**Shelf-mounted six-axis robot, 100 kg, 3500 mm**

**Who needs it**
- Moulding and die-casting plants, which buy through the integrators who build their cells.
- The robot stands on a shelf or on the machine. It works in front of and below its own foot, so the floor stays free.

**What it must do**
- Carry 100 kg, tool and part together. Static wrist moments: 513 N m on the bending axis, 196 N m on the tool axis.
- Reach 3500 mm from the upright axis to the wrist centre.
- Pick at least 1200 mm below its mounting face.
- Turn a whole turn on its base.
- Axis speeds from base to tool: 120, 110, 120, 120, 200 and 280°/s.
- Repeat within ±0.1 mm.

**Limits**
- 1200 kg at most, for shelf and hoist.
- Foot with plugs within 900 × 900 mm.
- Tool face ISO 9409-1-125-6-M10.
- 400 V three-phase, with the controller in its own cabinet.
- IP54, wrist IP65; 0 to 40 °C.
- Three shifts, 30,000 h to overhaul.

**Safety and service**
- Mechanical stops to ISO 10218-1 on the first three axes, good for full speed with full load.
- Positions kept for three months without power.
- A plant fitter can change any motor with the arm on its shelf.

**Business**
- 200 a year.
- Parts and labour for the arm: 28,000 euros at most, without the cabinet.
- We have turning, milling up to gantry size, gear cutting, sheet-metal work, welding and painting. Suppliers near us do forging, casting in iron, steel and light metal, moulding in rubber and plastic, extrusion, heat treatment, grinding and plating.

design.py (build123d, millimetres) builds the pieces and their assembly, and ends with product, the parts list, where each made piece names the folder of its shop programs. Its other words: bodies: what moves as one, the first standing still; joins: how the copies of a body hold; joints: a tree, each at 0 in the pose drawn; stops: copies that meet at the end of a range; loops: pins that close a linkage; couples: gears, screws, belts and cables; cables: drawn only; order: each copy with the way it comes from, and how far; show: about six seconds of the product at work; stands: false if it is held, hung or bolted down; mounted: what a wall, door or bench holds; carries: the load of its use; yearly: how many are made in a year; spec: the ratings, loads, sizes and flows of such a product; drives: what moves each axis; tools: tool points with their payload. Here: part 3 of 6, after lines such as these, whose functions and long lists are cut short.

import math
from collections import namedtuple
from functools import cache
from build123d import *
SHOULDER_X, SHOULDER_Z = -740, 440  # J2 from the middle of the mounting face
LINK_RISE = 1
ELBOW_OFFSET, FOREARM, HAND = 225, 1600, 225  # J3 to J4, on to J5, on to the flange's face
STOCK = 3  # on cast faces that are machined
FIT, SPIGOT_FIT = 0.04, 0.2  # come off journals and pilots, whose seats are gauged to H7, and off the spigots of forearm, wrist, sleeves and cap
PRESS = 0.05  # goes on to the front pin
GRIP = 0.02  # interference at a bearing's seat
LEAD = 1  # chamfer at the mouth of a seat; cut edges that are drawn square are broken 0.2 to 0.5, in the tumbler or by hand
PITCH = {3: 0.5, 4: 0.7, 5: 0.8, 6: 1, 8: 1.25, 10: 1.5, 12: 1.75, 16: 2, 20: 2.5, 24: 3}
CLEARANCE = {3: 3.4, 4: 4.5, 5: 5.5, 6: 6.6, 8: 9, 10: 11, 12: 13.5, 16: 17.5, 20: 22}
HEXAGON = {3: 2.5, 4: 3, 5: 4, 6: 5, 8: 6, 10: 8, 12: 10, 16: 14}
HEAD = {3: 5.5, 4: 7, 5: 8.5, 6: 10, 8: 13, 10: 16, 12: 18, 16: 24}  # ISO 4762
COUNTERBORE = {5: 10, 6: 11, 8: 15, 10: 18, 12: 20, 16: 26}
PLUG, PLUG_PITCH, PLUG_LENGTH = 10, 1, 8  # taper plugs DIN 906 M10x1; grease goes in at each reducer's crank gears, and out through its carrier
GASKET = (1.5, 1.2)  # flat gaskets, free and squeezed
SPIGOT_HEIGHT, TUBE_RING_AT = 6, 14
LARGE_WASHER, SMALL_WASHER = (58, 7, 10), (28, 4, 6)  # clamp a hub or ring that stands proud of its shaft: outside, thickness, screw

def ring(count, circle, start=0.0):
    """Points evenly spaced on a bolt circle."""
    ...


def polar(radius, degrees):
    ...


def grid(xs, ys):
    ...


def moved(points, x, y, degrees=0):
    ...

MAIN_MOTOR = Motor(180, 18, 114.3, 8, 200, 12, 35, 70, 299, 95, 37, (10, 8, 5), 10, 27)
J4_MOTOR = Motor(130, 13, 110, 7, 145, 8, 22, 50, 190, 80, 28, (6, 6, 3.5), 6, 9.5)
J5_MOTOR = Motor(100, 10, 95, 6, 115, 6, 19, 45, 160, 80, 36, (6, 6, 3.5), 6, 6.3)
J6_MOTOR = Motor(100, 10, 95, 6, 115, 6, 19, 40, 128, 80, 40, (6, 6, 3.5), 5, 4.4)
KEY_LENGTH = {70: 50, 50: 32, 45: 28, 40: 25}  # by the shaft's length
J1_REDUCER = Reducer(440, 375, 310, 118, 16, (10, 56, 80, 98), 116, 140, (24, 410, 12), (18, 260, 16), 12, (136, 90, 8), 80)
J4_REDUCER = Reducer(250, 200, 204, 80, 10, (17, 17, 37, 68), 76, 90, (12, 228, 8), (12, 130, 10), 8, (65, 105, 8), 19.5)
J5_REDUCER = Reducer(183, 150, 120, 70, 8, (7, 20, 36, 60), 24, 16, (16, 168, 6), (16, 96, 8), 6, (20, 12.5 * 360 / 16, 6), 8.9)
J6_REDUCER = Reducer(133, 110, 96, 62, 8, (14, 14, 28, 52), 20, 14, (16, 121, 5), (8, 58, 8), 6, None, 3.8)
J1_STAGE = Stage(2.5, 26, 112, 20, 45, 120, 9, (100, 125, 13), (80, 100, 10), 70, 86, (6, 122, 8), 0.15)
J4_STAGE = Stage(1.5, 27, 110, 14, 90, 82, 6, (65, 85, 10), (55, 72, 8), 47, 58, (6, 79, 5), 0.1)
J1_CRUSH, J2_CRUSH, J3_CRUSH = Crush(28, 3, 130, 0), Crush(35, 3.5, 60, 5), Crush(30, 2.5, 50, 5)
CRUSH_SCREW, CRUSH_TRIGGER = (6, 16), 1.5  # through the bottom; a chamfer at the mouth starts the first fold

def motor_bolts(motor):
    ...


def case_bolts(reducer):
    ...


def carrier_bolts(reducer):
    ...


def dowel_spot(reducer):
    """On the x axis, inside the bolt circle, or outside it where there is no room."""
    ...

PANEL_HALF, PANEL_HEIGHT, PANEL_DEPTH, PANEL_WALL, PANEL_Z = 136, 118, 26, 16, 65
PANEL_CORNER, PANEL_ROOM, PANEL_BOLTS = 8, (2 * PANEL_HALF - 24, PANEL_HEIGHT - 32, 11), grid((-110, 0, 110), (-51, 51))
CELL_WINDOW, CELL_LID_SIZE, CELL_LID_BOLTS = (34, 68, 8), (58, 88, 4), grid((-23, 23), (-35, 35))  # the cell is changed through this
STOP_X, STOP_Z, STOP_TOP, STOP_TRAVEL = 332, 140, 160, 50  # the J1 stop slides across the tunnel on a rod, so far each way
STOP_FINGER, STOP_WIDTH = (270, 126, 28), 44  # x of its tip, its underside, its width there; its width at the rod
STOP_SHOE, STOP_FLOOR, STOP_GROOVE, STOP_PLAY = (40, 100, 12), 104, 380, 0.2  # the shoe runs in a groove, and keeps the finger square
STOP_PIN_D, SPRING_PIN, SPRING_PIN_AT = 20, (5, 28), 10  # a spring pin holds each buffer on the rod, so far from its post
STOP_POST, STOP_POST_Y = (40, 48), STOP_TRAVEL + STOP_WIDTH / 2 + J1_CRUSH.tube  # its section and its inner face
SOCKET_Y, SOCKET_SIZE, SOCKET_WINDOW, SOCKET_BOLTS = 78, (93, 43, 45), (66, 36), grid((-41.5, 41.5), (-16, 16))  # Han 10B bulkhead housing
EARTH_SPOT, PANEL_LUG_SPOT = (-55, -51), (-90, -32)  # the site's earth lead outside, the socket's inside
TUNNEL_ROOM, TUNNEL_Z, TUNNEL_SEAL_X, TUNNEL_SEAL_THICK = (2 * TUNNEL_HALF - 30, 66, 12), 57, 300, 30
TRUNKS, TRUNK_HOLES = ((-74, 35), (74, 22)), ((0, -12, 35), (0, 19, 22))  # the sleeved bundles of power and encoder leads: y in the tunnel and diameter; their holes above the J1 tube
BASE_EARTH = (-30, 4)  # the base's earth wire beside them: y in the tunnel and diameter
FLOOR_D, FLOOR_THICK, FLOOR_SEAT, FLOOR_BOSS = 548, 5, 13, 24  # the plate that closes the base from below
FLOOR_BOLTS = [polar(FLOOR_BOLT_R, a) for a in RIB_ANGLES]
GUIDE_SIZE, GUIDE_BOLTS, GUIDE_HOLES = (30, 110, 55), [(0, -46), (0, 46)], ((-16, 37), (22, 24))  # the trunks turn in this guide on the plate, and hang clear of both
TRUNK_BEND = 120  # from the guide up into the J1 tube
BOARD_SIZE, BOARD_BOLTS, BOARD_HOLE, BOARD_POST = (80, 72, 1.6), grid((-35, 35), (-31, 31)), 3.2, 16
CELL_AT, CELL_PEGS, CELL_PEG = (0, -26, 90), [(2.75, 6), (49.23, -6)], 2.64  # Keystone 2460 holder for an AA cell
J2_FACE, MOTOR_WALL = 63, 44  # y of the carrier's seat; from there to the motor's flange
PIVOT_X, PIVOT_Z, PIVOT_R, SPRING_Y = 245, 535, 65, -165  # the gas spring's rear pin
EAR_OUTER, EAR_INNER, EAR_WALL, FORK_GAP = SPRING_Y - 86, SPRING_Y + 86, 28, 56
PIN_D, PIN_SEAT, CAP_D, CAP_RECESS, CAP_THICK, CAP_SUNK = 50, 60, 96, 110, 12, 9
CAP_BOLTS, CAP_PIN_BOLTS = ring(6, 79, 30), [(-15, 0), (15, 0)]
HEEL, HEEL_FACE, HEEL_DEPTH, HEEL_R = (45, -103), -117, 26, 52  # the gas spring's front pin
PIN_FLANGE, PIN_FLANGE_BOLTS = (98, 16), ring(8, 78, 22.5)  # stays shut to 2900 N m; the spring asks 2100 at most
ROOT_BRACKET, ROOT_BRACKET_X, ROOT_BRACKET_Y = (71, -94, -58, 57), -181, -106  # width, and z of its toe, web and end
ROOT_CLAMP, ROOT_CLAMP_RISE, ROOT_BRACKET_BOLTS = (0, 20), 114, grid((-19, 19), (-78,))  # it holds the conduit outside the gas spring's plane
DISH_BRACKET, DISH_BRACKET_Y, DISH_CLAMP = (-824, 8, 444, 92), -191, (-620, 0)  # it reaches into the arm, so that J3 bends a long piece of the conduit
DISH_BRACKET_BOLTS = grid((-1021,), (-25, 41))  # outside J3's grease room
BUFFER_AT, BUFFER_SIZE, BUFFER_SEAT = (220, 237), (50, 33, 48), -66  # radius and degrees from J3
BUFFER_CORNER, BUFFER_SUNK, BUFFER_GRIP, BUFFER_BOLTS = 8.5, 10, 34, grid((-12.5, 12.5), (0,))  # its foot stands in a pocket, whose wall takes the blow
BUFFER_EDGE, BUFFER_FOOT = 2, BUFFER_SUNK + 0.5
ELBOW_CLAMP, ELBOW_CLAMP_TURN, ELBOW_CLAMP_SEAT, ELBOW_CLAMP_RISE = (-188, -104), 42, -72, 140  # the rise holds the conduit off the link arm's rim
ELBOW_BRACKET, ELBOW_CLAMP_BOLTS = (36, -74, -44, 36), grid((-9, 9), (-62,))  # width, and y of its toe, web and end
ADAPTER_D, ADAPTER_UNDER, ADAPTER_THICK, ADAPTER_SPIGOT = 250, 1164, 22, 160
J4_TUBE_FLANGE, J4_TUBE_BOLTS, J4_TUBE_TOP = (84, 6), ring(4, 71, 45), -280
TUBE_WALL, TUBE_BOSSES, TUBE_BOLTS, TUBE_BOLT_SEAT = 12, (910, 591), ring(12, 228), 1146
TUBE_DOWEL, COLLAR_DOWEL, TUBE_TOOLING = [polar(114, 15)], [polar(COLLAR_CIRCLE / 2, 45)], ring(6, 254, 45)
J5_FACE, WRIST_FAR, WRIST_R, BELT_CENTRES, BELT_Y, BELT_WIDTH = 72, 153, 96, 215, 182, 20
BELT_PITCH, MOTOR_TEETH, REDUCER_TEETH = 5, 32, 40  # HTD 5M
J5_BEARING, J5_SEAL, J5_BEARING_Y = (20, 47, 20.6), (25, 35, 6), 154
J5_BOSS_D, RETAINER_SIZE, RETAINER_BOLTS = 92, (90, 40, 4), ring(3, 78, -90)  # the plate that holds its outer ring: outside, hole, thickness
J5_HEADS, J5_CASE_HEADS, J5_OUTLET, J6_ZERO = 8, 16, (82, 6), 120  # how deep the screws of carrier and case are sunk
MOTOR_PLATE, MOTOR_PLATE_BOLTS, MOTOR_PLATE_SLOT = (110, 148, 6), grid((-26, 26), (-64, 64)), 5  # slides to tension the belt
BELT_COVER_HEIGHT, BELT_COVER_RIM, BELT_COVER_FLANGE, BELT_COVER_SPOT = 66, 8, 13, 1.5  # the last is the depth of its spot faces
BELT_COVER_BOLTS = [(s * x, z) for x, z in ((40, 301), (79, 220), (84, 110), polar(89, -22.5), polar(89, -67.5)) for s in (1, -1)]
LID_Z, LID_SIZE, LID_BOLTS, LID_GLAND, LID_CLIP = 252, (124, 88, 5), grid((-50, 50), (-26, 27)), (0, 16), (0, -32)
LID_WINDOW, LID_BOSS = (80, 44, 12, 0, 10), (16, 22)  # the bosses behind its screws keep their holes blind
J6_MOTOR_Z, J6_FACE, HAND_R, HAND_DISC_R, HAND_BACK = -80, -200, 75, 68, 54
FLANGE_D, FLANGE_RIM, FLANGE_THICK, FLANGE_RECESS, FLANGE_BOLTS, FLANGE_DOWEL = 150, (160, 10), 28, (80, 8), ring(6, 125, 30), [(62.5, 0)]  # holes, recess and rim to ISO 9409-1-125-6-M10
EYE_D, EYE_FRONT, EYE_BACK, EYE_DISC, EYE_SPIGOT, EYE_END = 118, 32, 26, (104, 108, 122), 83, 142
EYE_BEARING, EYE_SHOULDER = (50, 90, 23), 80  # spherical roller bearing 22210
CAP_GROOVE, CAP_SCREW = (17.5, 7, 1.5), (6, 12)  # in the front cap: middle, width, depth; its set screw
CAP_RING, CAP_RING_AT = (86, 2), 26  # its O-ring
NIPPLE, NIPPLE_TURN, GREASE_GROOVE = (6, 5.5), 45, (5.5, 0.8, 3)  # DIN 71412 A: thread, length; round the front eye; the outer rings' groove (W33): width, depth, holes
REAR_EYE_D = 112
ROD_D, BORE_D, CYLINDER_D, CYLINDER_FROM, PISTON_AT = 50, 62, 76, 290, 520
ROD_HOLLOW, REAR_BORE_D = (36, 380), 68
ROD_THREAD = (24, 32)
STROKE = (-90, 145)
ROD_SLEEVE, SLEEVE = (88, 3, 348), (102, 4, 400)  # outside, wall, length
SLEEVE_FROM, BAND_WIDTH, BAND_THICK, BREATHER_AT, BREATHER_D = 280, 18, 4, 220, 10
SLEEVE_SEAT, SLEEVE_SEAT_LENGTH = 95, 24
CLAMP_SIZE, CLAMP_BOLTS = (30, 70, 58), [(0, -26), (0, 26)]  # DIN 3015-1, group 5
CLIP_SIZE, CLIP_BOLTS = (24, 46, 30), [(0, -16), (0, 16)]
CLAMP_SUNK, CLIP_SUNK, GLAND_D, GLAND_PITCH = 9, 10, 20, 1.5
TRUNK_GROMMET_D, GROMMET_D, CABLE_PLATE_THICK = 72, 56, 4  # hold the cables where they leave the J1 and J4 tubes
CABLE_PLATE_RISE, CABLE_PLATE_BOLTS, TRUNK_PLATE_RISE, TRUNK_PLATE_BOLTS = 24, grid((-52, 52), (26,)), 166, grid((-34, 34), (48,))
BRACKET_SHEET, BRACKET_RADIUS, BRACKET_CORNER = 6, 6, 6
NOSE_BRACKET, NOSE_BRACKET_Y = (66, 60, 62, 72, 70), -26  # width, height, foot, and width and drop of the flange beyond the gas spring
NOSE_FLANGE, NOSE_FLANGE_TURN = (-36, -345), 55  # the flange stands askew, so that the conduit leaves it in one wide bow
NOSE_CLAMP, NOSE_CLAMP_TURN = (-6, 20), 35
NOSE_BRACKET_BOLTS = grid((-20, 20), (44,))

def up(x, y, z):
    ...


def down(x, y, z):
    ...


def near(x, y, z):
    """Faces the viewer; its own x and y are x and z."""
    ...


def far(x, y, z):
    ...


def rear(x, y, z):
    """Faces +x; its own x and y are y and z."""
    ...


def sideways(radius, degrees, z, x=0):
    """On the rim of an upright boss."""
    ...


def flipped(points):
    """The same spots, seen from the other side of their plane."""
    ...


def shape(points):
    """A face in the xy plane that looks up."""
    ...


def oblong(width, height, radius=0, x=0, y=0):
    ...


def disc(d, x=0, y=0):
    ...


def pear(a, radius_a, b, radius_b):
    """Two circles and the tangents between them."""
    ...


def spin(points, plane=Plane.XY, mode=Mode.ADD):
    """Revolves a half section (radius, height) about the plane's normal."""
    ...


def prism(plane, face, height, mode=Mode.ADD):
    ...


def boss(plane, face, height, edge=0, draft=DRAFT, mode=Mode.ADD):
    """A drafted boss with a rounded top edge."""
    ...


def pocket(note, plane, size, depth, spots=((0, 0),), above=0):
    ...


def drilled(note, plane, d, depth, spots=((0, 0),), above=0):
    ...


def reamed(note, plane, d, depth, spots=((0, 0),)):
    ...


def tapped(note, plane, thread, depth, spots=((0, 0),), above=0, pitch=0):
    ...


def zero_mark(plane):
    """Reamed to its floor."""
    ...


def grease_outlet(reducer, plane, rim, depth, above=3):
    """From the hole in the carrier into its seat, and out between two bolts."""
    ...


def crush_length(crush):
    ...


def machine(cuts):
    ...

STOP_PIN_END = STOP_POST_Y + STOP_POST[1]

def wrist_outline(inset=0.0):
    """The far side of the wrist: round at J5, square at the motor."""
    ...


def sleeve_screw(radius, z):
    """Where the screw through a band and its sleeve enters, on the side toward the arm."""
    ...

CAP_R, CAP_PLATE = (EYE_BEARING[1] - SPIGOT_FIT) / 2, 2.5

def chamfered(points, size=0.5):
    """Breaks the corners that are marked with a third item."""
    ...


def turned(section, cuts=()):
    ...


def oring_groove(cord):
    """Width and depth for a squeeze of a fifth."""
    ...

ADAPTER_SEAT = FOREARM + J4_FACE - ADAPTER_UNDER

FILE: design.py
J4_SEAT, J4_OUTLET = up(0, 0, ADAPTER_SEAT), (ADAPTER_D / 2, ADAPTER_SEAT / 2)
ADAPTER = chamfered([(J4_STAGE.seal[0] / 2, -SPIGOT_HEIGHT, 1), ((ADAPTER_SPIGOT - SPIGOT_FIT) / 2, -SPIGOT_HEIGHT, 1), ((ADAPTER_SPIGOT - SPIGOT_FIT) / 2, 0), (ADAPTER_D / 2, 0, 1),
                     (ADAPTER_D / 2, ADAPTER_THICK, 1), (J4_REDUCER.carrier / 2, ADAPTER_THICK, 1), (J4_REDUCER.carrier / 2, ADAPTER_SEAT), (J4_STAGE.seal[0] / 2, ADAPTER_SEAT, True)])
ADAPTER_CUTS = [drilled("carrier bolts", up(0, 0, ADAPTER_SEAT), CLEARANCE[10], ADAPTER_SEAT + SPIGOT_HEIGHT + 1, carrier_bolts(J4_REDUCER)),
                reamed("carrier dowel", up(0, 0, ADAPTER_SEAT), J4_REDUCER.dowel, J4_REDUCER.dowel + 1, dowel_spot(J4_REDUCER)),
                tapped("forearm bolts", down(0, 0, 0), 10, ADAPTER_THICK + 3, TUBE_BOLTS), reamed("forearm dowel", down(0, 0, 0), 8, 8, flipped(TUBE_DOWEL)),
                tapped("tube screws", down(0, 0, -SPIGOT_HEIGHT), 5, 12, J4_TUBE_BOLTS), *grease_outlet(J4_REDUCER, J4_SEAT, *J4_OUTLET, 0)]


def make_forearm_adapter():
    return turned(ADAPTER, ADAPTER_CUTS)


FLANGE_SEAT, J6_OUTLET_AT = HAND + J6_FACE, down(0, 0, FLANGE_RECESS[1])
FLANGE = chamfered([(0, FLANGE_RECESS[1]), (FLANGE_RECESS[0] / 2, FLANGE_RECESS[1]), (FLANGE_RECESS[0] / 2, 0, 1), (FLANGE_RIM[0] / 2, 0, 1.5), (FLANGE_RIM[0] / 2, FLANGE_RIM[1], True), (FLANGE_D / 2, FLANGE_RIM[1]), (FLANGE_D / 2, FLANGE_THICK, 6),
                    (J6_REDUCER.carrier / 2, FLANGE_THICK, True), (J6_REDUCER.carrier / 2, FLANGE_SEAT), (0, FLANGE_SEAT)])
FLANGE_CUTS = [drilled("carrier bolts", down(0, 0, FLANGE_RECESS[1]), CLEARANCE[8], FLANGE_SEAT, carrier_bolts(J6_REDUCER)),
               pocket("room for their heads", down(0, 0, FLANGE_RECESS[1]), COUNTERBORE[8], 9, carrier_bolts(J6_REDUCER)),
               tapped("tool screws", down(0, 0, 0), 10, 15, FLANGE_BOLTS), reamed("tool dowel", down(0, 0, 0), 10, 12, FLANGE_DOWEL),
               reamed("carrier dowel", up(0, 0, FLANGE_SEAT), J6_REDUCER.dowel, J6_REDUCER.dowel + 1, dowel_spot(J6_REDUCER)),
               tapped("grease plug", J6_OUTLET_AT, PLUG, FLANGE_SEAT - FLANGE_RECESS[1] + 2, pitch=PLUG_PITCH), zero_mark(sideways(FLANGE_D / 2, J6_ZERO, FLANGE_RIM[1] + 7))]


def make_tool_flange():
    return turned(FLANGE, FLANGE_CUTS)


# The spring's pins lie along z, with the bearing's middle at z = 0 and the viewer's side above.
PIN_R, RACE, COLLAR = (PIN_D - FIT / 2) / 2, EYE_BEARING[2] / 2, (PIN_SEAT - FIT) / 2
HEEL_AT, EAR_AT, FORK_END = SPRING_Y - HEEL_FACE, SPRING_Y - EAR_OUTER + STOCK - CAP_SUNK, EAR_OUTER - SPRING_Y - STOCK
PIN_FLANGE_AT = HEEL_AT + PIN_FLANGE[1]
FRONT_PIN = chamfered([(0, HEEL_AT - HEEL_DEPTH + 2), ((PIN_D + PRESS) / 2, HEEL_AT - HEEL_DEPTH + 2, 1), ((PIN_D + PRESS) / 2, HEEL_AT), (PIN_FLANGE[0] / 2, HEEL_AT, True),
                       (PIN_FLANGE[0] / 2, PIN_FLANGE_AT, True), (COLLAR, PIN_FLANGE_AT), (COLLAR, -RACE, True), (PIN_R, -RACE), (PIN_R, RACE - 1, 1), (0, RACE - 1)])
FRONT_PIN_CUTS = [tapped("end screw", up(0, 0, RACE - 1), 10, 22), drilled("flange screws", up(0, 0, PIN_FLANGE_AT), CLEARANCE[8], PIN_FLANGE[1] + 1, PIN_FLANGE_BOLTS),
                  pocket("room for their heads", up(0, 0, PIN_FLANGE_AT), COUNTERBORE[8], 8.5, PIN_FLANGE_BOLTS)]
REAR_PIN = chamfered([(0, FORK_END + 2), (PIN_R, FORK_END + 2, 1), (PIN_R, RACE), (COLLAR, RACE, 1), (COLLAR, EAR_AT, True), (0, EAR_AT)])
REAR_PIN_CUTS = [tapped("end screw", down(0, 0, FORK_END + 2), 10, 22), tapped("cap screws", up(0, 0, EAR_AT), 8, 19, CAP_PIN_BOLTS)]
PIN_BUSH = chamfered([(PIN_D / 2, FORK_END, True), (COLLAR, FORK_END, True), (COLLAR, -RACE, 1), (PIN_D / 2, -RACE, True)])
REAR_CAP = chamfered([(0, 0), (CAP_D / 2, 0, True), (CAP_D / 2, CAP_THICK, 1), (0, CAP_THICK)])
REAR_CAP_CUTS = [cut for thread, spots in ((6, CAP_BOLTS), (8, CAP_PIN_BOLTS)) for cut in (
    drilled("screws", up(0, 0, CAP_THICK), CLEARANCE[thread], CAP_THICK + 1, spots), pocket("room for their heads", up(0, 0, CAP_THICK), COUNTERBORE[thread], thread + 0.5, spots))]
CAP_GROOVES = [CAP_GROOVE, (CAP_RING_AT, oring_groove(CAP_RING[1])[0], oring_groove(CAP_RING[1])[1] - SPIGOT_FIT / 2)]
FRONT_CAP = chamfered([(CAP_R - 5, RACE), (CAP_R, RACE, 1),
                       *[(CAP_R - deep * depth, middle + side * width / 2) for middle, width, depth in CAP_GROOVES for deep, side in ((0, -1), (1, -1), (1, 1), (0, 1))],
                       (CAP_R, EYE_FRONT, 1), (0, EYE_FRONT), (0, EYE_FRONT - CAP_PLATE), (CAP_R - 5, EYE_FRONT - CAP_PLATE)])


def washer_section(size):
    d, thick, thread = size
    return chamfered([(CLEARANCE[thread] / 2, 0), (d / 2, 0), (d / 2, thick, True), (CLEARANCE[thread] / 2, thick)])


def make_front_pin():
    return turned(FRONT_PIN, FRONT_PIN_CUTS)


def make_rear_pin():
    return turned(REAR_PIN, REAR_PIN_CUTS)


def make_pin_bush():
    return turned(PIN_BUSH)


def make_rear_cap():
    return turned(REAR_CAP, REAR_CAP_CUTS)


def make_front_cap():
    return turned(FRONT_CAP)


def make_large_end_washer():
    return turned(washer_section(LARGE_WASHER))


def make_small_end_washer():
    return turned(washer_section(SMALL_WASHER))


def cup_section(crush):
    r, hole, top = crush.d / 2, CLEARANCE[CRUSH_SCREW[0]] / 2, crush_length(crush)
    return chamfered([(hole, 0), (r, 0, True), (r, top, CRUSH_TRIGGER), (r - crush.wall, top), (r - crush.wall, crush.bottom), (hole, crush.bottom)])


def make_j2_buffer():
    return turned(cup_section(J2_CRUSH))


def make_j3_buffer():
    return turned(cup_section(J3_CRUSH))


def cross_holes(d, heights):
    """For the spring pins."""
    return [drilled("spring pins", rear(d / 2, 0, 0), SPRING_PIN[0], d + 1, grid((0,), heights), above=1)]


# The J1 buffer stands with z = 0 on its post; the stop pin's middle is z = 0.
J1_BUFFER = chamfered([(J1_CRUSH.d / 2 - J1_CRUSH.wall, 0), (J1_CRUSH.d / 2, 0), (J1_CRUSH.d / 2, J1_CRUSH.tube, CRUSH_TRIGGER), (J1_CRUSH.d / 2 - J1_CRUSH.wall, J1_CRUSH.tube)])
J1_BUFFER_CUTS = cross_holes(J1_CRUSH.d, (SPRING_PIN_AT,))
STOP_PIN = chamfered([(0, -STOP_PIN_END), (STOP_PIN_D / 2, -STOP_PIN_END, LEAD), (STOP_PIN_D / 2, STOP_PIN_END, LEAD), (0, STOP_PIN_END)])
STOP_PIN_CUTS = cross_holes(STOP_PIN_D, (SPRING_PIN_AT - STOP_POST_Y, STOP_POST_Y - SPRING_PIN_AT))


def make_j1_buffer():
    return turned(J1_BUFFER, J1_BUFFER_CUTS)


def make_stop_pin():
    return turned(STOP_PIN, STOP_PIN_CUTS)


def hoop(bore, outside, start, end):
    return [(bore / 2, start), (outside / 2, start), (outside / 2, end), (bore / 2, end)]


def sleeve_section(size, seat_d, seat_length):
    """A tube with a bored seat at z = 0."""
    outside, wall, length = size
    return [(seat_d / 2, 0), (outside / 2, 0), (outside / 2, length), (outside / 2 - wall, length), (outside / 2 - wall, seat_length + 1), (seat_d / 2, seat_length)]


ROD_SLEEVE_SECTION = sleeve_section(ROD_SLEEVE, EYE_SPIGOT, EYE_END - EYE_DISC[2] + 1)
SLEEVE_SECTION = [(r, SLEEVE[2] - z) for r, z in sleeve_section(SLEEVE, SLEEVE_SEAT, SLEEVE_SEAT_LENGTH)]
SLEEVE_BAND = SLEEVE[2] - BAND_WIDTH - 1
SLEEVE_CUTS = [drilled("breather", far(0, SLEEVE[0] / 2, BREATHER_AT), BREATHER_D, SLEEVE[1] + 2), drilled("sleeve screw", sleeve_screw(SLEEVE[0] / 2, SLEEVE_BAND), CLEARANCE[5], SLEEVE[1] + 2)]
ROD_SLEEVE_CUTS = [drilled("sleeve screw", sleeve_screw(ROD_SLEEVE[0] / 2, 1), CLEARANCE[5], ROD_SLEEVE[1] + 2)]


def make_rod_sleeve():
    return turned(ROD_SLEEVE_SECTION, ROD_SLEEVE_CUTS)


def make_spring_sleeve():
    return turned(SLEEVE_SECTION, SLEEVE_CUTS)


# ================================================================ gears
def gear_face(module, teeth, backlash):
    """Involute teeth of 20 degrees, the first on +x."""
    pitch = module * teeth / 2
    base, tip, root = pitch * math.cos(math.radians(20)), pitch + module, pitch - 1.25 * module

    def involute(r):
        angle = math.acos(min(base / r, 1))
        return math.tan(angle) - angle

    def flank(r, middle, side):
        half = (math.pi / 2 * module - backlash) / (2 * pitch) + involute(pitch) - involute(r)
        return Vector(*polar(r, middle + side * math.degrees(half)))

    low, step, edges = max(base, root), 360 / teeth, []
    for k in range(teeth):
        a = k * step
        for side in (-1, 1):
            edges.append(Edge.make_three_point_arc(*(flank(r, a, side) for r in (low, (2 * low + tip) / 3, tip))))
            if low > root:
                edges.append(Edge.make_line(flank(root, a, side), flank(low, a, side)))
        edges.append(Edge.make_three_point_arc(flank(tip, a, -1), polar(tip, a), flank(tip, a, 1)))
        edges.append(Edge.make_three_point_arc(flank(root, a, 1), polar(root, a + step / 2), flank(root, a + step, -1)))
    face = Face(Wire(edges))
    return face if face.normal_at().Z > 0 else -face


def hub_length(motor):
    """From the shoulder of the motor's shaft to just past its end."""
    return motor.reach - motor.pilot_length - 1


def keyway_top(shaft, key):
    return shaft / 2 + key[1] - key[2] + 0.3


def keyway(shaft, key, start, end):
    prism(up(0, 0, start), oblong(keyway_top(shaft, key), key[0], 0, keyway_top(shaft, key) / 2), end - start, Mode.SUBTRACT)


def pinion_section(stage, motor):
    tip, hub = stage.module * (stage.pinion + 2) / 2, 0.75 * motor.shaft
    return chamfered([(motor.shaft / 2, 0, True), (tip, 0, True), (tip, stage.width + 3, True), (hub, stage.width + 3), (hub, hub_length(motor), True), (motor.shaft / 2, hub_length(motor), True)])


def wheel_section(stage):
    tip, bore = stage.module * (stage.wheel + 2) / 2, (stage.bearing[0] + FIT) / 2
    hub = stage.bearing[0] / 2 + (stage.bearing[1] - stage.bearing[0]) // 10
    return chamfered([(bore, 0, True), (tip, 0, True), (tip, stage.width, True), (hub, stage.width), (hub, stage.width + stage.hub), (bore, stage.width + stage.hub)])


def wheel_cuts(stage):
    count, circle, thread = stage.bolts
    return [drilled("screws", up(0, 0, stage.width), CLEARANCE[thread], stage.width + 1, ring(count, circle))]


def pinion(stage, motor):
    with BuildPart() as gear:
        spin(pinion_section(stage, motor))
        prism(up(0, 0, -1), gear_face(stage.module, stage.pinion, stage.backlash), hub_length(motor) + 2, Mode.INTERSECT)
        keyway(motor.shaft, motor.key, 0, hub_length(motor))
    return gear.part


def centre_gear(stage):
    with BuildPart() as gear:
        spin(wheel_section(stage))
        machine(wheel_cuts(stage))
        prism(up(0, 0, -1), gear_face(stage.module, stage.wheel, stage.backlash), stage.width + stage.hub + 2, Mode.INTERSECT)
    return gear.part


def make_j1_pinion():
    return pinion(J1_STAGE, MAIN_MOTOR)


def make_j4_pinion():
    return pinion(J4_STAGE, J4_MOTOR)


def make_j1_centre_gear():
    return centre_gear(J1_STAGE)


def make_j4_centre_gear():
    return centre_gear(J4_STAGE)


# ================================================================ milled and sheet pieces
# The swing stop's origin is the middle of its shoe's sole.
STOP_HEIGHT, STOP_UNDER, STOP_REACH = STOP_TOP - STOP_FLOOR, STOP_FINGER[1] - STOP_FLOOR, STOP_X - STOP_FINGER[0]
STOP_OUTLINE = [(STOP_SHOE[0] / 2, -STOP_WIDTH / 2, 2), (STOP_SHOE[0] / 2, STOP_WIDTH / 2, 2), (-STOP_SHOE[0] / 2, STOP_WIDTH / 2, 20), (-STOP_REACH, STOP_FINGER[2] / 2, 6),
                (-STOP_REACH, -STOP_FINGER[2] / 2, 6), (-STOP_SHOE[0] / 2, -STOP_WIDTH / 2, 20)]
SWING_STOP_CUTS = [drilled("stop pin", far(0, STOP_WIDTH / 2, STOP_Z - STOP_FLOOR), STOP_PIN_D + 2 * STOP_PLAY, STOP_WIDTH + 1)]


def make_swing_stop():
    with BuildPart() as stop:
        prism(Plane.XY, shape(STOP_OUTLINE), STOP_HEIGHT)
        prism(Plane.XY, oblong(STOP_REACH, 2 * STOP_WIDTH, 0, -(STOP_SHOE[0] + STOP_REACH) / 2), STOP_UNDER, Mode.SUBTRACT)
        prism(Plane.XY, oblong(*STOP_SHOE[:2], 10.5), STOP_SHOE[2])
        machine(SWING_STOP_CUTS)
    return stop.part


BUFFER_CUTS = [drilled("screws", up(0, 0, BUFFER_SIZE[2]), CLEARANCE[12], BUFFER_SIZE[2] + 1, BUFFER_BOLTS),
               pocket("room for their heads", up(0, 0, BUFFER_SIZE[2]), COUNTERBORE[12], BUFFER_SIZE[2] - BUFFER_GRIP, BUFFER_BOLTS)]


def make_buffer():
    """The block on the elbow that strikes a J3 buffer."""
    with BuildPart() as block:
        prism(Plane.XY, oblong(*BUFFER_SIZE[:2], BUFFER_CORNER), BUFFER_FOOT)
        prism(up(0, 0, BUFFER_FOOT), oblong(*BUFFER_SIZE[:2], BUFFER_EDGE), BUFFER_SIZE[2] - BUFFER_FOOT)
        machine(BUFFER_CUTS)
    return block.part


PANEL_OUT, PANEL_FLOOR, SOCKET_SPOTS = up(0, 0, PANEL_DEPTH), PANEL_DEPTH - PANEL_WALL, grid((-SOCKET_Y, SOCKET_Y), (0,))
PANEL_IN, PANEL_GASKETS = down(0, 0, PANEL_FLOOR), PANEL_DEPTH + GASKET[1]
PANEL_CUTS = [pocket("room for the board", down(0, 0, 0), PANEL_ROOM, PANEL_FLOOR),  # all threads are blind, so that none passes the gaskets by
              tapped("board screws", PANEL_IN, 3, 9, BOARD_BOLTS), tapped("lug screw", PANEL_IN, 5, 10, flipped([PANEL_LUG_SPOT])),
              pocket("cell window", PANEL_OUT, CELL_WINDOW, PANEL_WALL + 1), tapped("lid screws", PANEL_OUT, 4, 9, CELL_LID_BOLTS),
              pocket("socket windows", PANEL_OUT, (*SOCKET_WINDOW, 5), PANEL_WALL + 1, SOCKET_SPOTS),
              tapped("socket screws", PANEL_OUT, 4, 9, [(x + u, v) for x, _ in SOCKET_SPOTS for u, v in SOCKET_BOLTS]),
              tapped("earth screw", PANEL_OUT, 8, 14, [EARTH_SPOT]),
              drilled("panel screws", PANEL_OUT, CLEARANCE[6], PANEL_DEPTH + 1, PANEL_BOLTS)]


def make_connector_panel():
    with BuildPart() as panel:
        prism(Plane.XY, oblong(2 * PANEL_HALF, PANEL_HEIGHT, PANEL_CORNER), PANEL_DEPTH)
        machine(PANEL_CUTS)
    return panel.part


def make_battery_board():
    with BuildPart() as board:
        with BuildSketch():
            Rectangle(*BOARD_SIZE[:2])
            with Locations(*BOARD_BOLTS):
                Circle(BOARD_HOLE / 2, mode=Mode.SUBTRACT)
            with Locations(*moved(CELL_PEGS, *CELL_AT)):
                Circle(CELL_PEG / 2, mode=Mode.SUBTRACT)
        extrude(amount=BOARD_SIZE[2])
    return board.part


# Flat pieces: corners of the outline, cut holes as (x, y, diameter, length of a slot along y), thickness, and threads.
Flat = namedtuple("Flat", "corners holes thick cuts")


def frame_corners(width, height, radius, x=0, y=0):
    return [(x + sx * width / 2, y + sy * height / 2, radius) for sx, sy in ((-1, -1), (1, -1), (1, 1), (-1, 1))]


def clamp_plate(box, bolts, thread, clamp):
    return Flat(frame_corners(box[2], box[3], 6, *box[:2]), [(*b, CLEARANCE[thread], 0) for b in bolts], BRACKET_SHEET,
                [tapped("clamp screws", up(0, 0, BRACKET_SHEET), 6, BRACKET_SHEET + 2, moved(CLAMP_BOLTS, *clamp))])


DISH_PLATE = clamp_plate(DISH_BRACKET, DISH_BRACKET_BOLTS, 6, DISH_CLAMP)
J5_PLATE = Flat(frame_corners(*MOTOR_PLATE[:2], 24), [(0, 0, J5_MOTOR.pilot + 0.4, 0), *[(*b, 7, MOTOR_PLATE_SLOT) for b in MOTOR_PLATE_BOLTS]], MOTOR_PLATE[2],
                [tapped("motor screws", up(0, 0, MOTOR_PLATE[2]), J5_MOTOR.screw, MOTOR_PLATE[2] + 2, motor_bolts(J5_MOTOR))])
LID = Flat(frame_corners(*LID_SIZE[:2], 14), [(*LID_GLAND, GLAND_D + 0.4, 0), *[(*b, CLEARANCE[5], 0) for b in LID_BOLTS]], LID_SIZE[2],
           [tapped("clip screws", up(0, 0, LID_SIZE[2]), 5, LID_SIZE[2] + 2, moved(CLIP_BOLTS, *LID_CLIP, 90))])
CELL_LID = Flat(frame_corners(*CELL_LID_SIZE[:2], 6), [(*b, CLEARANCE[4], 0) for b in CELL_LID_BOLTS], CELL_LID_SIZE[2], [])
CABLE_PLATE = Flat([(-60, 34, 7), (-60, 18, 7), (-20, -35, 20), (20, -35, 20), (60, 18, 7), (60, 34, 7)], [(0, 0, GROMMET_D, 0), *[(*b, CLEARANCE[6], 0) for b in CABLE_PLATE_BOLTS]], CABLE_PLATE_THICK, [])
TRUNK_PLATE = Flat([(-44, 58, 9), (-44, -44, 40), (44, -44, 40), (44, 58, 9)], [(0, 0, TRUNK_GROMMET_D, 0), *[(*b, CLEARANCE[8], 0) for b in TRUNK_PLATE_BOLTS]], CABLE_PLATE_THICK, [])
GUIDE_X = TRUNK_BEND + GUIDE_SIZE[0] / 2
FLOOR = Flat(frame_corners(FLOOR_D, FLOOR_D, FLOOR_D / 2), [(*b, CLEARANCE[6], 0) for b in FLOOR_BOLTS], FLOOR_THICK,
             [tapped("guide screws", up(GUIDE_X, 0, FLOOR_THICK), 5, FLOOR_THICK + 2, GUIDE_BOLTS)])
RETAINER = Flat(frame_corners(RETAINER_SIZE[0], RETAINER_SIZE[0], RETAINER_SIZE[0] / 2), [(0, 0, RETAINER_SIZE[1], 0), *[(*b, CLEARANCE[4], 0) for b in RETAINER_BOLTS]], RETAINER_SIZE[2], [])


def flat(plate):
    with BuildPart() as piece:
        prism(Plane.XY, shape(plate.corners), plate.thick)
        for x, y, d, slot in plate.holes:
            prism(Plane.XY, pear((x, y - slot / 2), d / 2, (x, y + slot / 2), d / 2) if slot else disc(d, x, y), plate.thick, Mode.SUBTRACT)
        if plate.cuts:
            machine(plate.cuts)
    return piece.part


def make_floor_plate():
    return flat(FLOOR)


def make_dish_bracket():
    return flat(DISH_PLATE)


def make_motor_plate():
    return flat(J5_PLATE)


def make_wrist_lid():
    return flat(LID)


def make_cell_lid():
    return flat(CELL_LID)


def make_cable_plate():
    return flat(CABLE_PLATE)


def make_trunk_plate():
    return flat(TRUNK_PLATE)


def make_bearing_retainer():
    return flat(RETAINER)


def gasket(outside, opening, thread=0, bolts=()):
    """As it is cut, before the screws squeeze it."""
    with BuildPart() as rubber:
        prism(Plane.XY, outside, GASKET[0])
        for hole in (opening, *(disc(CLEARANCE[thread], *spot) for spot in bolts)):
            prism(Plane.XY, hole, GASKET[0], Mode.SUBTRACT)
    return rubber.part


def make_panel_gasket():
    return gasket(oblong(2 * PANEL_HALF - 2, PANEL_HEIGHT - 2, PANEL_CORNER), oblong(*PANEL_ROOM), 6, PANEL_BOLTS)


def make_cell_lid_gasket():
    return gasket(shape(CELL_LID.corners), oblong(*CELL_WINDOW), 4, CELL_LID_BOLTS)


def make_wrist_lid_gasket():
    return gasket(oblong(LID_SIZE[0] - 2, LID_SIZE[1] - 2, 14), oblong(*LID_WINDOW), 5, [*LID_BOLTS, *LID.cuts[0].spots])


def make_belt_cover_gasket():
    return gasket(shape(wrist_outline(1)), shape(wrist_outline(BELT_COVER_FLANGE + 4)), 5, BELT_COVER_BOLTS)


def z_bracket_cuts(thread, bolts, rise, clamp=(0, 0)):
    return [drilled("foot screws", up(0, 0, BRACKET_SHEET), CLEARANCE[thread], BRACKET_SHEET + 1, bolts),
            tapped("clamp screws", up(0, 0, rise), 6, BRACKET_SHEET + 2, moved(CLAMP_BOLTS, *clamp))]


NOSE_FLANGE_AT = Pos(*NOSE_FLANGE) * Rot(0, 0, NOSE_FLANGE_TURN)
NOSE_CLAMP_FACE = Plane(NOSE_FLANGE_AT * near(0, 0, 0).location)
NOSE_BRACKET_CUTS = [drilled("foot screws", up(0, 0, BRACKET_SHEET), CLEARANCE[8], BRACKET_SHEET + 1, NOSE_BRACKET_BOLTS),
                     tapped("clamp screws", NOSE_CLAMP_FACE, 6, BRACKET_SHEET + 2, moved(CLAMP_BOLTS, *NOSE_CLAMP, NOSE_CLAMP_TURN))]
ROOT_BRACKET_CUTS, ELBOW_BRACKET_CUTS = z_bracket_cuts(8, ROOT_BRACKET_BOLTS, ROOT_CLAMP_RISE, ROOT_CLAMP), z_bracket_cuts(6, ELBOW_CLAMP_BOLTS, ELBOW_CLAMP_RISE)


def across_nose_flange(behind):
    """The ends of a line from one edge of the flange to the other, so far behind its face."""
    return moved(grid((-NOSE_BRACKET[3] / 2, NOSE_BRACKET[3] / 2), (behind,)), *NOSE_FLANGE, NOSE_FLANGE_TURN)


def make_nose_bracket():
    (width, height, foot, flange, drop), t, r = NOSE_BRACKET, BRACKET_SHEET, BRACKET_RADIUS
    with BuildPart() as bracket:
        prism(rear(-width / 2, 0, 0), shape([(0, 0, r + t), (foot, 0), (foot, t), (t, t, r), (t, height, r + t), (-r, height), (-r, height - t), (0, height - t, r)]), width)
        prism(up(0, 0, height - t), shape([(width / 2, -r), (-width / 2, -r), *across_nose_flange(r + t)]), t)
        prism(Plane(NOSE_FLANGE_AT * rear(-flange / 2, 0, 0).location),
              shape([(0, height, r + t), (0, height - drop), (t, height - drop), (t, height - t, r), (r + t, height - t), (r + t, height)]), flange)
        machine(NOSE_BRACKET_CUTS)
    return bracket.part


def z_bracket(size, rise, cuts):
    (width, toe, web, end), t, r = size, BRACKET_SHEET, BRACKET_RADIUS
    with BuildPart() as bracket:
        prism(rear(-width / 2, 0, 0), shape([(toe, 0), (web + t, 0, r + t), (web + t, rise - t, r), (end, rise - t), (end, rise), (web, rise, r + t), (web, t, r), (toe, t)]), width)
        prism(Plane.XY, oblong(width, end - toe, BRACKET_CORNER, 0, (end + toe) / 2), rise, Mode.INTERSECT)
        machine(cuts)
    return bracket.part


def make_root_bracket():
    return z_bracket(ROOT_BRACKET, ROOT_CLAMP_RISE, ROOT_BRACKET_CUTS)


def make_elbow_bracket():
    return z_bracket(ELBOW_BRACKET, ELBOW_CLAMP_RISE, ELBOW_BRACKET_CUTS)


# ================================================================ bought parts
def bore(d, start, end, spots=((0, 0),)):
    add([Pos(*spot, start) * Solid.make_cylinder(d / 2, end - start) for spot in spots], mode=Mode.SUBTRACT)


def female(thread, start, end, spots=((0, 0),)):
    return [{"male": False, "d": thread, "pitch": PITCH[thread], "from": (*s, start), "to": (*s, end)} for s in spots]


def male(thread, start, end, pitch=0):
    return [{"male": True, "d": thread, "pitch": pitch or PITCH[thread], "from": (0, 0, start), "to": (0, 0, end)}]


@cache
def cap_screw(thread, length):
    """ISO 4762."""
    r, head = thread / 2, HEAD[thread] / 2
    with BuildPart() as screw:
        spin([(0, -length), (r, -length), (r, 0), (head, 0), (head, 0.9 * thread), (head - 0.1 * thread, thread), (0, thread)])
        with BuildSketch(Plane.XY.offset(thread)):
            RegularPolygon(HEXAGON[thread] / 2, 6, major_radius=False)
        extrude(amount=-0.55 * thread, mode=Mode.SUBTRACT)
    return screw.part


@cache
def socket_plug(d, length):
    with BuildPart() as plug:
        spin(hoop(0, d, -length, 0))
        with BuildSketch():
            RegularPolygon(d / 4, 6, major_radius=False)
        extrude(amount=-4, mode=Mode.SUBTRACT)
    return plug.part


@cache
def dowel(d):
    """ISO 2338, two diameters long."""
    return turned(chamfered([(0, 0), (d / 2, 0, d / 10), (d / 2, 2 * d, d / 10), (0, 2 * d)]))


@cache
def diamond_pin(d):
    """A round shank, and a head that bears on two lands only, on its y axis."""
    r, land, waist = (d - FIT) / 2, d / 6, 0.7 * d
    with BuildPart() as pin:
        spin(chamfered([(0, 0), (r, 0, d / 10), (r, d), (d / 2, d), (d / 2, 2 * d, d / 10), (0, 2 * d)]))
        for side in (1, -1):
            prism(Plane.XY, shape([(side * x, y) for x, y in ((land / 2, -r), (waist / 2, 0), (land / 2, r), (d, r), (d, -r))]), d, Mode.SUBTRACT)
    return pin.part


@cache
def oring(inside, cord):
    with BuildPart() as rubber:
        Torus((inside + cord) / 2, cord / 2)
    return rubber.part

@cache
def race(size, outer):
    (inside, outside, width), play = size, 0.02
    low, high = (0.64 * inside + 0.36 * outside) / 2, (inside + outside) / 4
    if outer:
        return turned([(low + play, 0), (outside / 2, 0), (outside / 2, width), (low + play, width), (low + play, 0.75 * width + play), (high + play, 0.75 * width + play),
                       (high + play, 0.25 * width - play), (low + play, 0.25 * width - play)])
    return turned([(inside / 2, 0), (low, 0), (low, 0.25 * width), (high, 0.25 * width), (high, 0.75 * width), (low, 0.75 * width), (low, width), (inside / 2, width)])


@cache
def eye_outer_ring():
    """With the groove and the three holes that lead grease between its rows of rollers."""
    (_, outside, width), (groove, depth, hole) = EYE_BEARING, GREASE_GROOVE
    with BuildPart() as outer:
        add(race(EYE_BEARING, True))
        spin(hoop(outside - 2 * depth, outside + 2, (width - groove) / 2, (width + groove) / 2), mode=Mode.SUBTRACT)
        for degrees in range(0, 360, 120):
            prism(sideways(0, degrees, width / 2), disc(hole), outside, Mode.SUBTRACT)
    return outer.part


def make_grease_nipple():
    (thread, length), neck = NIPPLE, 2.4
    with BuildPart() as nipple:
        spin([(1, -length), (thread / 2, -length), (thread / 2, 4), (neck, 4), (neck, 5.5), (3.25, 7), (2.2, 9), (0, 9), (0, 7), (1, 7)])
        with BuildSketch(Plane.XY.offset(1)):
            RegularPolygon(3.5, 6, major_radius=False)
            Circle(1, mode=Mode.SUBTRACT)
        extrude(amount=3)
    return nipple.part


@cache
def lip_seal(size):
    r, outside, width = size[0] / 2, size[1] / 2, size[2]
    return turned([(r + 0.8, 0), (outside, 0), (outside, width), (outside - 1.5, width), (outside - 1.5, 1.5), (r + 2, 1.5), (r + 2, 0.8 * width), (r - 0.2, 0.7 * width)])


def key_face(shaft, key, start, length):
    return rear(shaft / 2 - key[2], 0, 0), pear((0, start + key[0] / 2), key[0] / 2, (0, start + length - key[0] / 2), key[0] / 2)


def motor_key(motor):
    """Shaft, section, start and length."""
    return motor.shaft, motor.key, 3 - motor.reach, KEY_LENGTH[motor.reach]


@cache
def parallel_key(shaft, key, start, length):
    """DIN 6885 A."""
    with BuildPart() as piece:
        prism(*key_face(shaft, key, start, length), key[1])
    return piece.part


# ---------------------------------------------------------------- servo motors
def motor_inside(m):
    """Journal, bearing, its width, the stator's bore and outside, and where stator, brake and encoder begin."""
    journal, width = m.shaft + 5, round(m.flange / 12)
    brake = m.body - round(0.24 * m.flange)
    return journal, round(0.42 * m.flange), width, round(0.52 * m.flange), round(0.86 * m.flange), width + 6, brake, m.body + 3


def large(m):
    return m.flange == MAIN_MOTOR.flange


def motor_seal_size(m):
    journal = motor_inside(m)[0]
    return journal, journal + 12, m.pilot_length - 1


def motor_plugs(m):
    """The power plug and the encoder plug: diameter, height on the motor, and how far each stands out."""
    reach = round((0.56 if large(m) else 0.53) * m.flange)
    return (round(0.24 * m.flange), m.body - round(0.125 * m.flange), reach), (round(0.17 * m.flange), m.body + m.cap // 2 + 2, reach)


def motor_ring(m):
    """Bore and cord of the O-ring in the pilot."""
    cord = 3 if m.pilot_length > 6 else 2
    return round(m.pilot - 2 * oring_groove(cord)[1] - 0.3), cord


@cache
def motor_case(m):
    journal, bearing, width, _, stator, start, brake, encoder = motor_inside(m)
    half, corner = m.flange / 2 - 2, (m.circle - HEAD[m.screw]) / 2 - 2
    nick, pilot, (groove, deep) = corner * math.sqrt(2) - half, (m.pilot - FIT) / 2, oring_groove(motor_ring(m)[1])
    middle = -m.pilot_length / 2
    with BuildPart() as case:
        prism(Plane.XY, oblong(m.flange, m.flange, round(0.14 * m.flange)), m.plate)
        spin([(0, 0), (pilot, 0), (pilot, middle + groove / 2), (pilot - deep, middle + groove / 2), (pilot - deep, middle - groove / 2), (pilot, middle - groove / 2),
              (pilot, -m.pilot_length), (0, -m.pilot_length)])
        eight = [(half, nick), (nick, half), (-nick, half), (-half, nick)]
        prism(up(0, 0, m.plate), shape([(s * x, s * y, 0.05 * m.flange) for s in (1, -1) for x, y in eight]), brake - m.plate - 2)
        boss(up(0, 0, brake - 2), disc(0.94 * half * 2) - oblong(m.flange, m.flange, 0, 0.83 * m.flange), m.body - brake + 2, 3, 0)
        boss(up(0, 0, m.body), disc(m.cap_d), m.cap, 4, 0)
        for d, height, reach in motor_plugs(m):
            spin([(0, 0), (0.36 * d, 0), (0.36 * d, reach - 0.9 * d), (d / 2, reach - 0.8 * d), (d / 2, reach, 0.15 * d), (0, reach)], rear(0, 0, height))
            if large(m):
                boss(far(reach - d / 2, 0, height), disc(0.7 * d), d, 2, 0)
        spin([(0, -m.pilot_length), (journal / 2 + 0.5, -m.pilot_length), (journal / 2 + 0.5, 0), (bearing / 2, 0), (bearing / 2, start), (stator / 2, start), (stator / 2, brake - width - 8),
              (bearing / 2, brake - width - 8), (bearing / 2, brake - 4), (journal / 2 + 1, brake - 4), (journal / 2 + 1, brake), (0.26 * m.flange, brake), (0.26 * m.flange, m.body - 4),
              (8, m.body - 4), (8, encoder), (0.36 * m.cap_d, encoder), (0.36 * m.cap_d, m.body + m.cap - 4), (0, m.body + m.cap - 4)], mode=Mode.SUBTRACT)
        bore(CLEARANCE[m.screw], 0, m.plate, motor_bolts(m))
        if m is not J5_MOTOR:  # the others face a gear room, and have a shaft seal
            bore(motor_seal_size(m)[1], -m.pilot_length, -1)
    return case.part


@cache
def motor_stator(m):
    """Laminations with their end windings."""
    _, _, width, inside, outside, start, brake, _ = motor_inside(m)
    low, high, turn, end = start + 1, brake - width - 9, round(0.08 * m.flange), 0.03 * m.flange
    return turned([(inside / 2 + end, low), (outside / 2 - end, low), (outside / 2 - end, low + turn), (outside / 2, low + turn), (outside / 2, high - turn), (outside / 2 - end, high - turn),
                   (outside / 2 - end, high), (inside / 2 + end, high), (inside / 2 + end, high - turn), (inside / 2, high - turn), (inside / 2, low + turn), (inside / 2 + end, low + turn)])


@cache
def motor_rotor(m):
    journal, _, width, drum, _, start, brake, encoder = motor_inside(m)
    r, turn, tail = (journal - FIT) / 2, round(0.08 * m.flange) + 1, brake - 4 - width
    with BuildPart() as rotor:
        spin([(0, -m.reach), (m.shaft / 2 - 0.5, -m.reach), (m.shaft / 2, 0.5 - m.reach), (m.shaft / 2, -m.pilot_length - 2), (r, -m.pilot_length - 2), (r, width + 0.05), (r + 3, width + 0.05),
              (r + 3, start + turn), (drum / 2 - 0.5, start + turn), (drum / 2 - 0.5, tail - 4 - turn), (r + 3, tail - 4 - turn), (r + 3, tail - 0.05), (r, tail - 0.05), (r, m.body - 8),
              (5, m.body - 8), (5, encoder + 12), (0, encoder + 12)])
        prism(*key_face(*motor_key(m)), m.key[1], Mode.SUBTRACT)
        bore(m.end_screw, -m.reach, 2.5 * m.end_screw - m.reach)
    return rotor.part


@cache
def motor_bearing(m):
    journal, bearing, width = motor_inside(m)[:3]
    return turned(hoop(journal, bearing, 0, width))


def motor_bearing_spots(m):
    _, _, width, _, _, _, brake, _ = motor_inside(m)
    return Pos(0, 0, 0), Pos(0, 0, brake - 4 - width)


@cache
def motor_brake(m):
    journal, *_, brake, _ = motor_inside(m)
    return turned(hoop(journal + 0.4, 0.52 * m.flange, brake, m.body - 9))


@cache
def motor_encoder(m):
    encoder = motor_inside(m)[-1]
    return turned(hoop(10.4, 0.72 * m.cap_d, encoder, m.body + m.cap - 9))


# ---------------------------------------------------------------- cycloidal reducers
Inside = namedtuple("Inside", "bore section journal seal first second crank_r crank_d")


def reducer_inside(r):
    """Radius and section of the main bearings, where the seal and the two bearings begin, and the cranks' circle and size."""
    outer, section = round(0.45 * r.body), round(0.06 * r.body)
    journal = outer - section
    return Inside(outer, section, journal, r.case[0], r.case[0] + section // 2 + 1, r.case[3] - section, (r.hollow / 2 + journal) / 2, round(0.36 * (journal - r.hollow / 2)))


def carrier_thread(r):
    return {16: 27, 10: 20, 8: 17}[r.bolts[2]]


def sunk_heads(r):
    return r.case_bolts[2] + 1 if r in (J4_REDUCER, J6_REDUCER) else 0


@cache
def reducer_case(r):
    (front, flange_from, flange_to, back), i, thread = r.case, reducer_inside(r), r.case_bolts[2]
    body, pins = (r.body - FIT) / 2, i.bore - 0.4 * i.section
    nose = [(body, front), (body, flange_from)] if front < flange_from else []
    with BuildPart() as case:
        spin(chamfered([(i.bore, front), *nose, (r.flange / 2, flange_from, 1), (r.flange / 2, flange_to, True), (body, flange_to), (body, back, 1), (i.bore, back), (i.bore, i.second),
                        (pins, i.second), (pins, i.first + i.section), (i.bore, i.first + i.section)]))
        bore(thread if r is J5_REDUCER else CLEARANCE[thread], flange_from, flange_to, case_bolts(r))
        if sunk_heads(r):
            bore(HEAD[thread] + 0.8, flange_from, flange_from + sunk_heads(r), case_bolts(r))
    return case.part


@cache
def reducer_carrier(r):
    i, face, top = reducer_inside(r), (r.carrier - FIT) / 2, r.length - r.gears
    land, hollow, lip = i.journal + 0.3 * i.section, r.hollow / 2, r.case[0] - 1
    with BuildPart() as carrier:
        spin(chamfered([(hollow, 0), (face, 0, True), (face, lip), (land, lip), (land, i.first), (i.journal, i.first), (i.journal, i.first + i.section), (hollow, i.first + i.section)]))
        spin([(hollow, i.second), (i.journal, i.second), (i.journal, r.case[3]), (land, r.case[3]), (land, top), (hollow, top)])
        add([Pos(*spot, i.first + i.section) * Solid.make_cylinder(0.7 * i.crank_d, i.second - i.first - i.section) for spot in ring(3, 2 * i.crank_r)])
        bore(i.crank_d, i.first + i.section - 3, top, ring(3, 2 * i.crank_r, 60))
        bore(r.bolts[2], 0, carrier_thread(r), carrier_bolts(r))
        bore(r.dowel, 0, r.dowel, dowel_spot(r))
        if r.grease:
            bore(r.grease[2], 0, i.first + i.section, [polar(*r.grease[:2])])
        if r in HOLLOW:
            bore(HOLLOW[r].bearing[1] - GRIP, top - HOLLOW[r].bearing[2], top)
    return carrier.part


@cache
def main_bearing_size(r):
    i = reducer_inside(r)
    return 2 * i.journal, 2 * i.bore, i.section


def main_bearing_spots(r):
    i = reducer_inside(r)
    return Pos(0, 0, i.first), Pos(0, 0, i.second)


def output_seal(r):
    i = reducer_inside(r)
    return lip_seal((2 * i.journal + 0.6 * i.section, 2 * i.bore, i.section // 2))


@cache
def reducer_crank(r):
    """A crankshaft with its spur gear."""
    i, top = reducer_inside(r), r.length - r.gears
    gear = i.crank_r - r.pinion / 2 - 0.3
    return turned([(0, i.first + i.section - 3), (i.crank_d / 2, i.first + i.section - 3), (i.crank_d / 2, top + 1), (gear, top + 1), (gear, r.length), (0, r.length)])


def crank_spots(r):
    return [Pos(*spot) for spot in ring(3, 2 * reducer_inside(r).crank_r, 60)]


def disc_thickness(r):
    i = reducer_inside(r)
    return (i.second - i.first - i.section - 2) / 2


@cache
def reducer_disc(r):
    i = reducer_inside(r)
    with BuildPart() as plate:
        spin(hoop(r.hollow + 2, 2 * i.bore - 0.8 * i.section - 1, 0, disc_thickness(r)))
        bore(i.crank_d, 0, disc_thickness(r), ring(3, 2 * i.crank_r, 60))
        bore(1.4 * i.crank_d + 3, 0, disc_thickness(r), ring(3, 2 * i.crank_r))
    return plate.part


def disc_spots(r):
    i = reducer_inside(r)
    return [Pos(0, 0, i.first + i.section + 0.5 + k * (disc_thickness(r) + 1)) for k in (0, 1)]


HOLLOW = {J1_REDUCER: J1_STAGE, J4_REDUCER: J4_STAGE}


@cache
def input_sleeve(r):
    """Of a hollow reducer: drives the crank gears and carries the centre gear."""
    s, top = HOLLOW[r], r.length - r.gears
    journal, end = (s.bearing[0] + GRIP) / 2, s.face + s.width + s.hub + s.bearing[2]
    with BuildPart() as sleeve:
        spin(chamfered([(s.sleeve_bore / 2, top - s.bearing[2]), (journal, top - s.bearing[2], True), (journal, top), (journal + 3, top), (journal + 3, top + 1), (r.pinion / 2, top + 1),
                        (r.pinion / 2, s.face), (journal, s.face), (journal, end, True), (s.sleeve_bore / 2, end)]))
        bore(s.bolts[2], top + 1, s.face, ring(*s.bolts[:2]))
    return sleeve.part


@cache
def long_input_gear(r):
    """In the motor's coordinates: keyed on the shaft, it reaches through the carrier to the crank gears."""
    m, end = MAIN_MOTOR, -MOTOR_WALL - r.length
    with BuildPart() as gear:
        spin(chamfered([(m.shaft / 2, -m.pilot_length - 2, True), (0.8 * m.shaft, -m.pilot_length - 2, 1), (0.8 * m.shaft, -m.reach - 10, 8), (r.pinion / 2, -m.reach - 10), (r.pinion / 2, end, 1), (9, end),
                        (9, -m.reach - 40), (5.5, -m.reach - 40), (5.5, -m.reach - 1), (m.shaft / 2, -m.reach - 1)]))
        keyway(m.shaft, m.key, -m.reach - 1, 0)
    return gear.part


J6_GEAR_END = J6_FACE + J6_REDUCER.length - J6_REDUCER.gears - J6_MOTOR_Z


def make_j6_input_gear():
    m, r = J6_MOTOR, J6_REDUCER
    with BuildPart() as gear:
        spin(chamfered([(m.shaft / 2, -m.pilot_length - 2, True), (16, -m.pilot_length - 2, True), (16, -m.reach - 8, 4), (r.pinion / 2, -m.reach - 8), (r.pinion / 2, J6_GEAR_END, True),
                        (CLEARANCE[5] / 2, J6_GEAR_END), (CLEARANCE[5] / 2, -m.reach - 1), (m.shaft / 2, -m.reach - 1)]))
        keyway(m.shaft, m.key, -m.reach - 1, 0)
    return gear.part


PULLEY_END = BELT_Y + BELT_WIDTH + 2
J5_KEY = (J5_BEARING[0], (6, 6, 3.5), BELT_Y - J5_FACE, 18)


def make_j5_input_shaft():
    r, shaft, collar, end = J5_REDUCER, J5_BEARING[0] / 2, J5_BEARING_Y - J5_FACE, PULLEY_END - 1 - J5_FACE
    with BuildPart() as gear:
        spin(chamfered([(0, r.length - r.gears + 1), (r.pinion / 2, r.length - r.gears + 1), (r.pinion / 2, r.length + 1), (J5_SEAL[0] / 2, r.length + 1), (J5_SEAL[0] / 2, collar, True), (shaft, collar),
                        (shaft, end, True), (0, end)]))
        prism(*key_face(*J5_KEY), J5_KEY[1][1], Mode.SUBTRACT)
        bore(6, end - 15, end)
    return gear.part


# ---------------------------------------------------------------- J5 belt stage
def pulley_radius(teeth):
    return round(teeth * BELT_PITCH / math.pi / 2 - 0.57, 2)


def pulley(teeth, shaft, key, hub, start, flanges=0):
    """z is the robot's y. Only the motor's has flanges, so that the belt slips on over the other."""
    r, low, high = pulley_radius(teeth), BELT_Y - 0.5, BELT_Y + BELT_WIDTH + 0.5
    rim = [(r + flanges, low - 1.5), (r + flanges, low), (r, low)] if flanges else [(r, low - 1.5)]
    with BuildPart() as wheel:
        spin([(shaft / 2, start), (hub / 2, start), (hub / 2, low - 1.5), *rim, (r, high), (shaft / 2, high)])
        bore(3.1, low if flanges else start, high, ring(teeth, 2 * r - 1.2))
        spin(hoop(shaft, 2 * (r + flanges) if flanges else SMALL_WASHER[0], high, PULLEY_END))
        keyway(shaft, key, start, PULLEY_END)
    return wheel.part


def make_belt():
    big, small = pulley_radius(REDUCER_TEETH), pulley_radius(MOTOR_TEETH)
    with BuildPart() as belt:
        prism(Plane.XY, pear((0, 0), big + 1.7, (0, BELT_CENTRES), small + 1.7), BELT_WIDTH)
        prism(Plane.XY, pear((0, 0), big, (0, BELT_CENTRES), small), BELT_WIDTH, Mode.SUBTRACT)
    return belt.part


# ---------------------------------------------------------------- gas spring
SHOULDER_AT = Pos(SHOULDER_X, 0, SHOULDER_Z) * Rot(0, LINK_RISE, 0)
FRONT_PIVOT, REAR_PIVOT = (SHOULDER_AT * Pos(HEEL[0], SPRING_Y, HEEL[1])).position, Vector(PIVOT_X, SPRING_Y, PIVOT_Z)
SPRING_LENGTH, SLEEVE_END = (REAR_PIVOT - FRONT_PIVOT).length, SLEEVE_FROM + SLEEVE[2]
INLET_AT = Plane((0, -46, SLEEVE_END + 40), (1, 0, 0), (0, -1, 0))
REAR_NIPPLE_AT = near(0, -REAR_EYE_D / 2, SPRING_LENGTH)
CYLINDER_CUTS = [tapped("grease nipple", REAR_NIPPLE_AT, NIPPLE[0], (REAR_EYE_D - EYE_BEARING[1]) / 2 + 1),
                 tapped("plug over the filling valve", INLET_AT, PLUG, PLUG_LENGTH + 2, above=1, pitch=PLUG_PITCH), tapped("sleeve screw", sleeve_screw(SLEEVE_SEAT / 2, SLEEVE_FROM + SLEEVE_BAND), 5, 10)]


def make_spring_cylinder():
    seat_r, gland, step = (SLEEVE_SEAT - SPIGOT_FIT) / 2, PISTON_AT - STROKE[1], PISTON_AT + 40 - STROKE[0]
    with BuildPart() as cylinder:
        spin([(ROD_D / 2, CYLINDER_FROM), (CYLINDER_D / 2, CYLINDER_FROM, 2), (CYLINDER_D / 2, SLEEVE_END - 24), (seat_r, SLEEVE_END - 22), (seat_r, SLEEVE_END), (seat_r + 3, SLEEVE_END),
              (seat_r + 3, SLEEVE_END + 14, 2), (46, SLEEVE_END + 16), (46, SPRING_LENGTH - 110, 10), (25, SPRING_LENGTH - 75, 10), (25, SPRING_LENGTH - 46), (0, SPRING_LENGTH - 46),
              (0, SPRING_LENGTH - 120), (REAR_BORE_D / 2, SPRING_LENGTH - 120), (REAR_BORE_D / 2, step + 10), (BORE_D / 2 - 2, step + 10),
              (BORE_D / 2 - 2, step), (BORE_D / 2, step), (BORE_D / 2, gland), (ROD_D / 2, gland)])
        half = FORK_GAP / 2 - 2
        spin([(EYE_SHOULDER / 2, -half), (REAR_EYE_D / 2, -half, 3), (REAR_EYE_D / 2, half, 3), ((EYE_BEARING[1] - GRIP) / 2, half), ((EYE_BEARING[1] - GRIP) / 2, -RACE), (EYE_SHOULDER / 2, -RACE)], rear(0, 0, SPRING_LENGTH))
        machine([pocket(c.note, c.plane, c.size, c.depth, above=1) for c in CYLINDER_CUTS])
    return cylinder.part


def make_spring_rod():
    (thread, stud), rod, piston = ROD_THREAD, (ROD_D - FIT) / 2, (BORE_D - FIT) / 2
    (hollow, depth), end = ROD_HOLLOW, PISTON_AT + 40
    return turned([(0, EYE_END - stud), (thread / 2, EYE_END - stud), (thread / 2, EYE_END), (rod, EYE_END), (rod, PISTON_AT), (piston, PISTON_AT), (piston, end),
                   (hollow / 2, end), (hollow / 2, end - depth), (0, end - depth)])


def band_clamp(d):
    outside = d / 2 + BAND_THICK
    with BuildPart() as band:
        spin(chamfered([(d / 2, 0), (outside, 0, 1.5), (outside, BAND_WIDTH, 1.5), (d / 2, BAND_WIDTH)]))
        prism(rear(-12, outside + 2, BAND_WIDTH / 2), disc(10), 24)
        prism(sleeve_screw(d / 2 + 1, 0), disc(11), BAND_THICK - 1)
        prism(sleeve_screw(d / 2 - 1, 0), disc(CLEARANCE[5]), BAND_THICK + 2, Mode.SUBTRACT)
    return band.part


def make_wiper():
    outside, inside, lip = SLEEVE[0] / 2, SLEEVE[0] / 2 - SLEEVE[1], ROD_SLEEVE[0] / 2 + 0.3
    return turned([(lip, -4), (outside + 4, -4, 2), (outside + 4, BAND_WIDTH, 2), (outside - 1.2, BAND_WIDTH), (outside - 1.2, 0), (inside, 0), (lip, -1)])  # stretched over the sleeve


def make_tunnel_seal():
    """Split rubber block round both trunks and the earth wire, squeezed into the base's tunnel."""
    width, height, corner = TUNNEL_ROOM
    with BuildPart() as seal:
        prism(Plane.XY, oblong(width + 6, height + 6, corner + 3), TUNNEL_SEAL_THICK)
        for y, d in (*TRUNKS, BASE_EARTH):
            prism(Plane.XY, disc(d, y), TUNNEL_SEAL_THICK, Mode.SUBTRACT)
    return seal.part
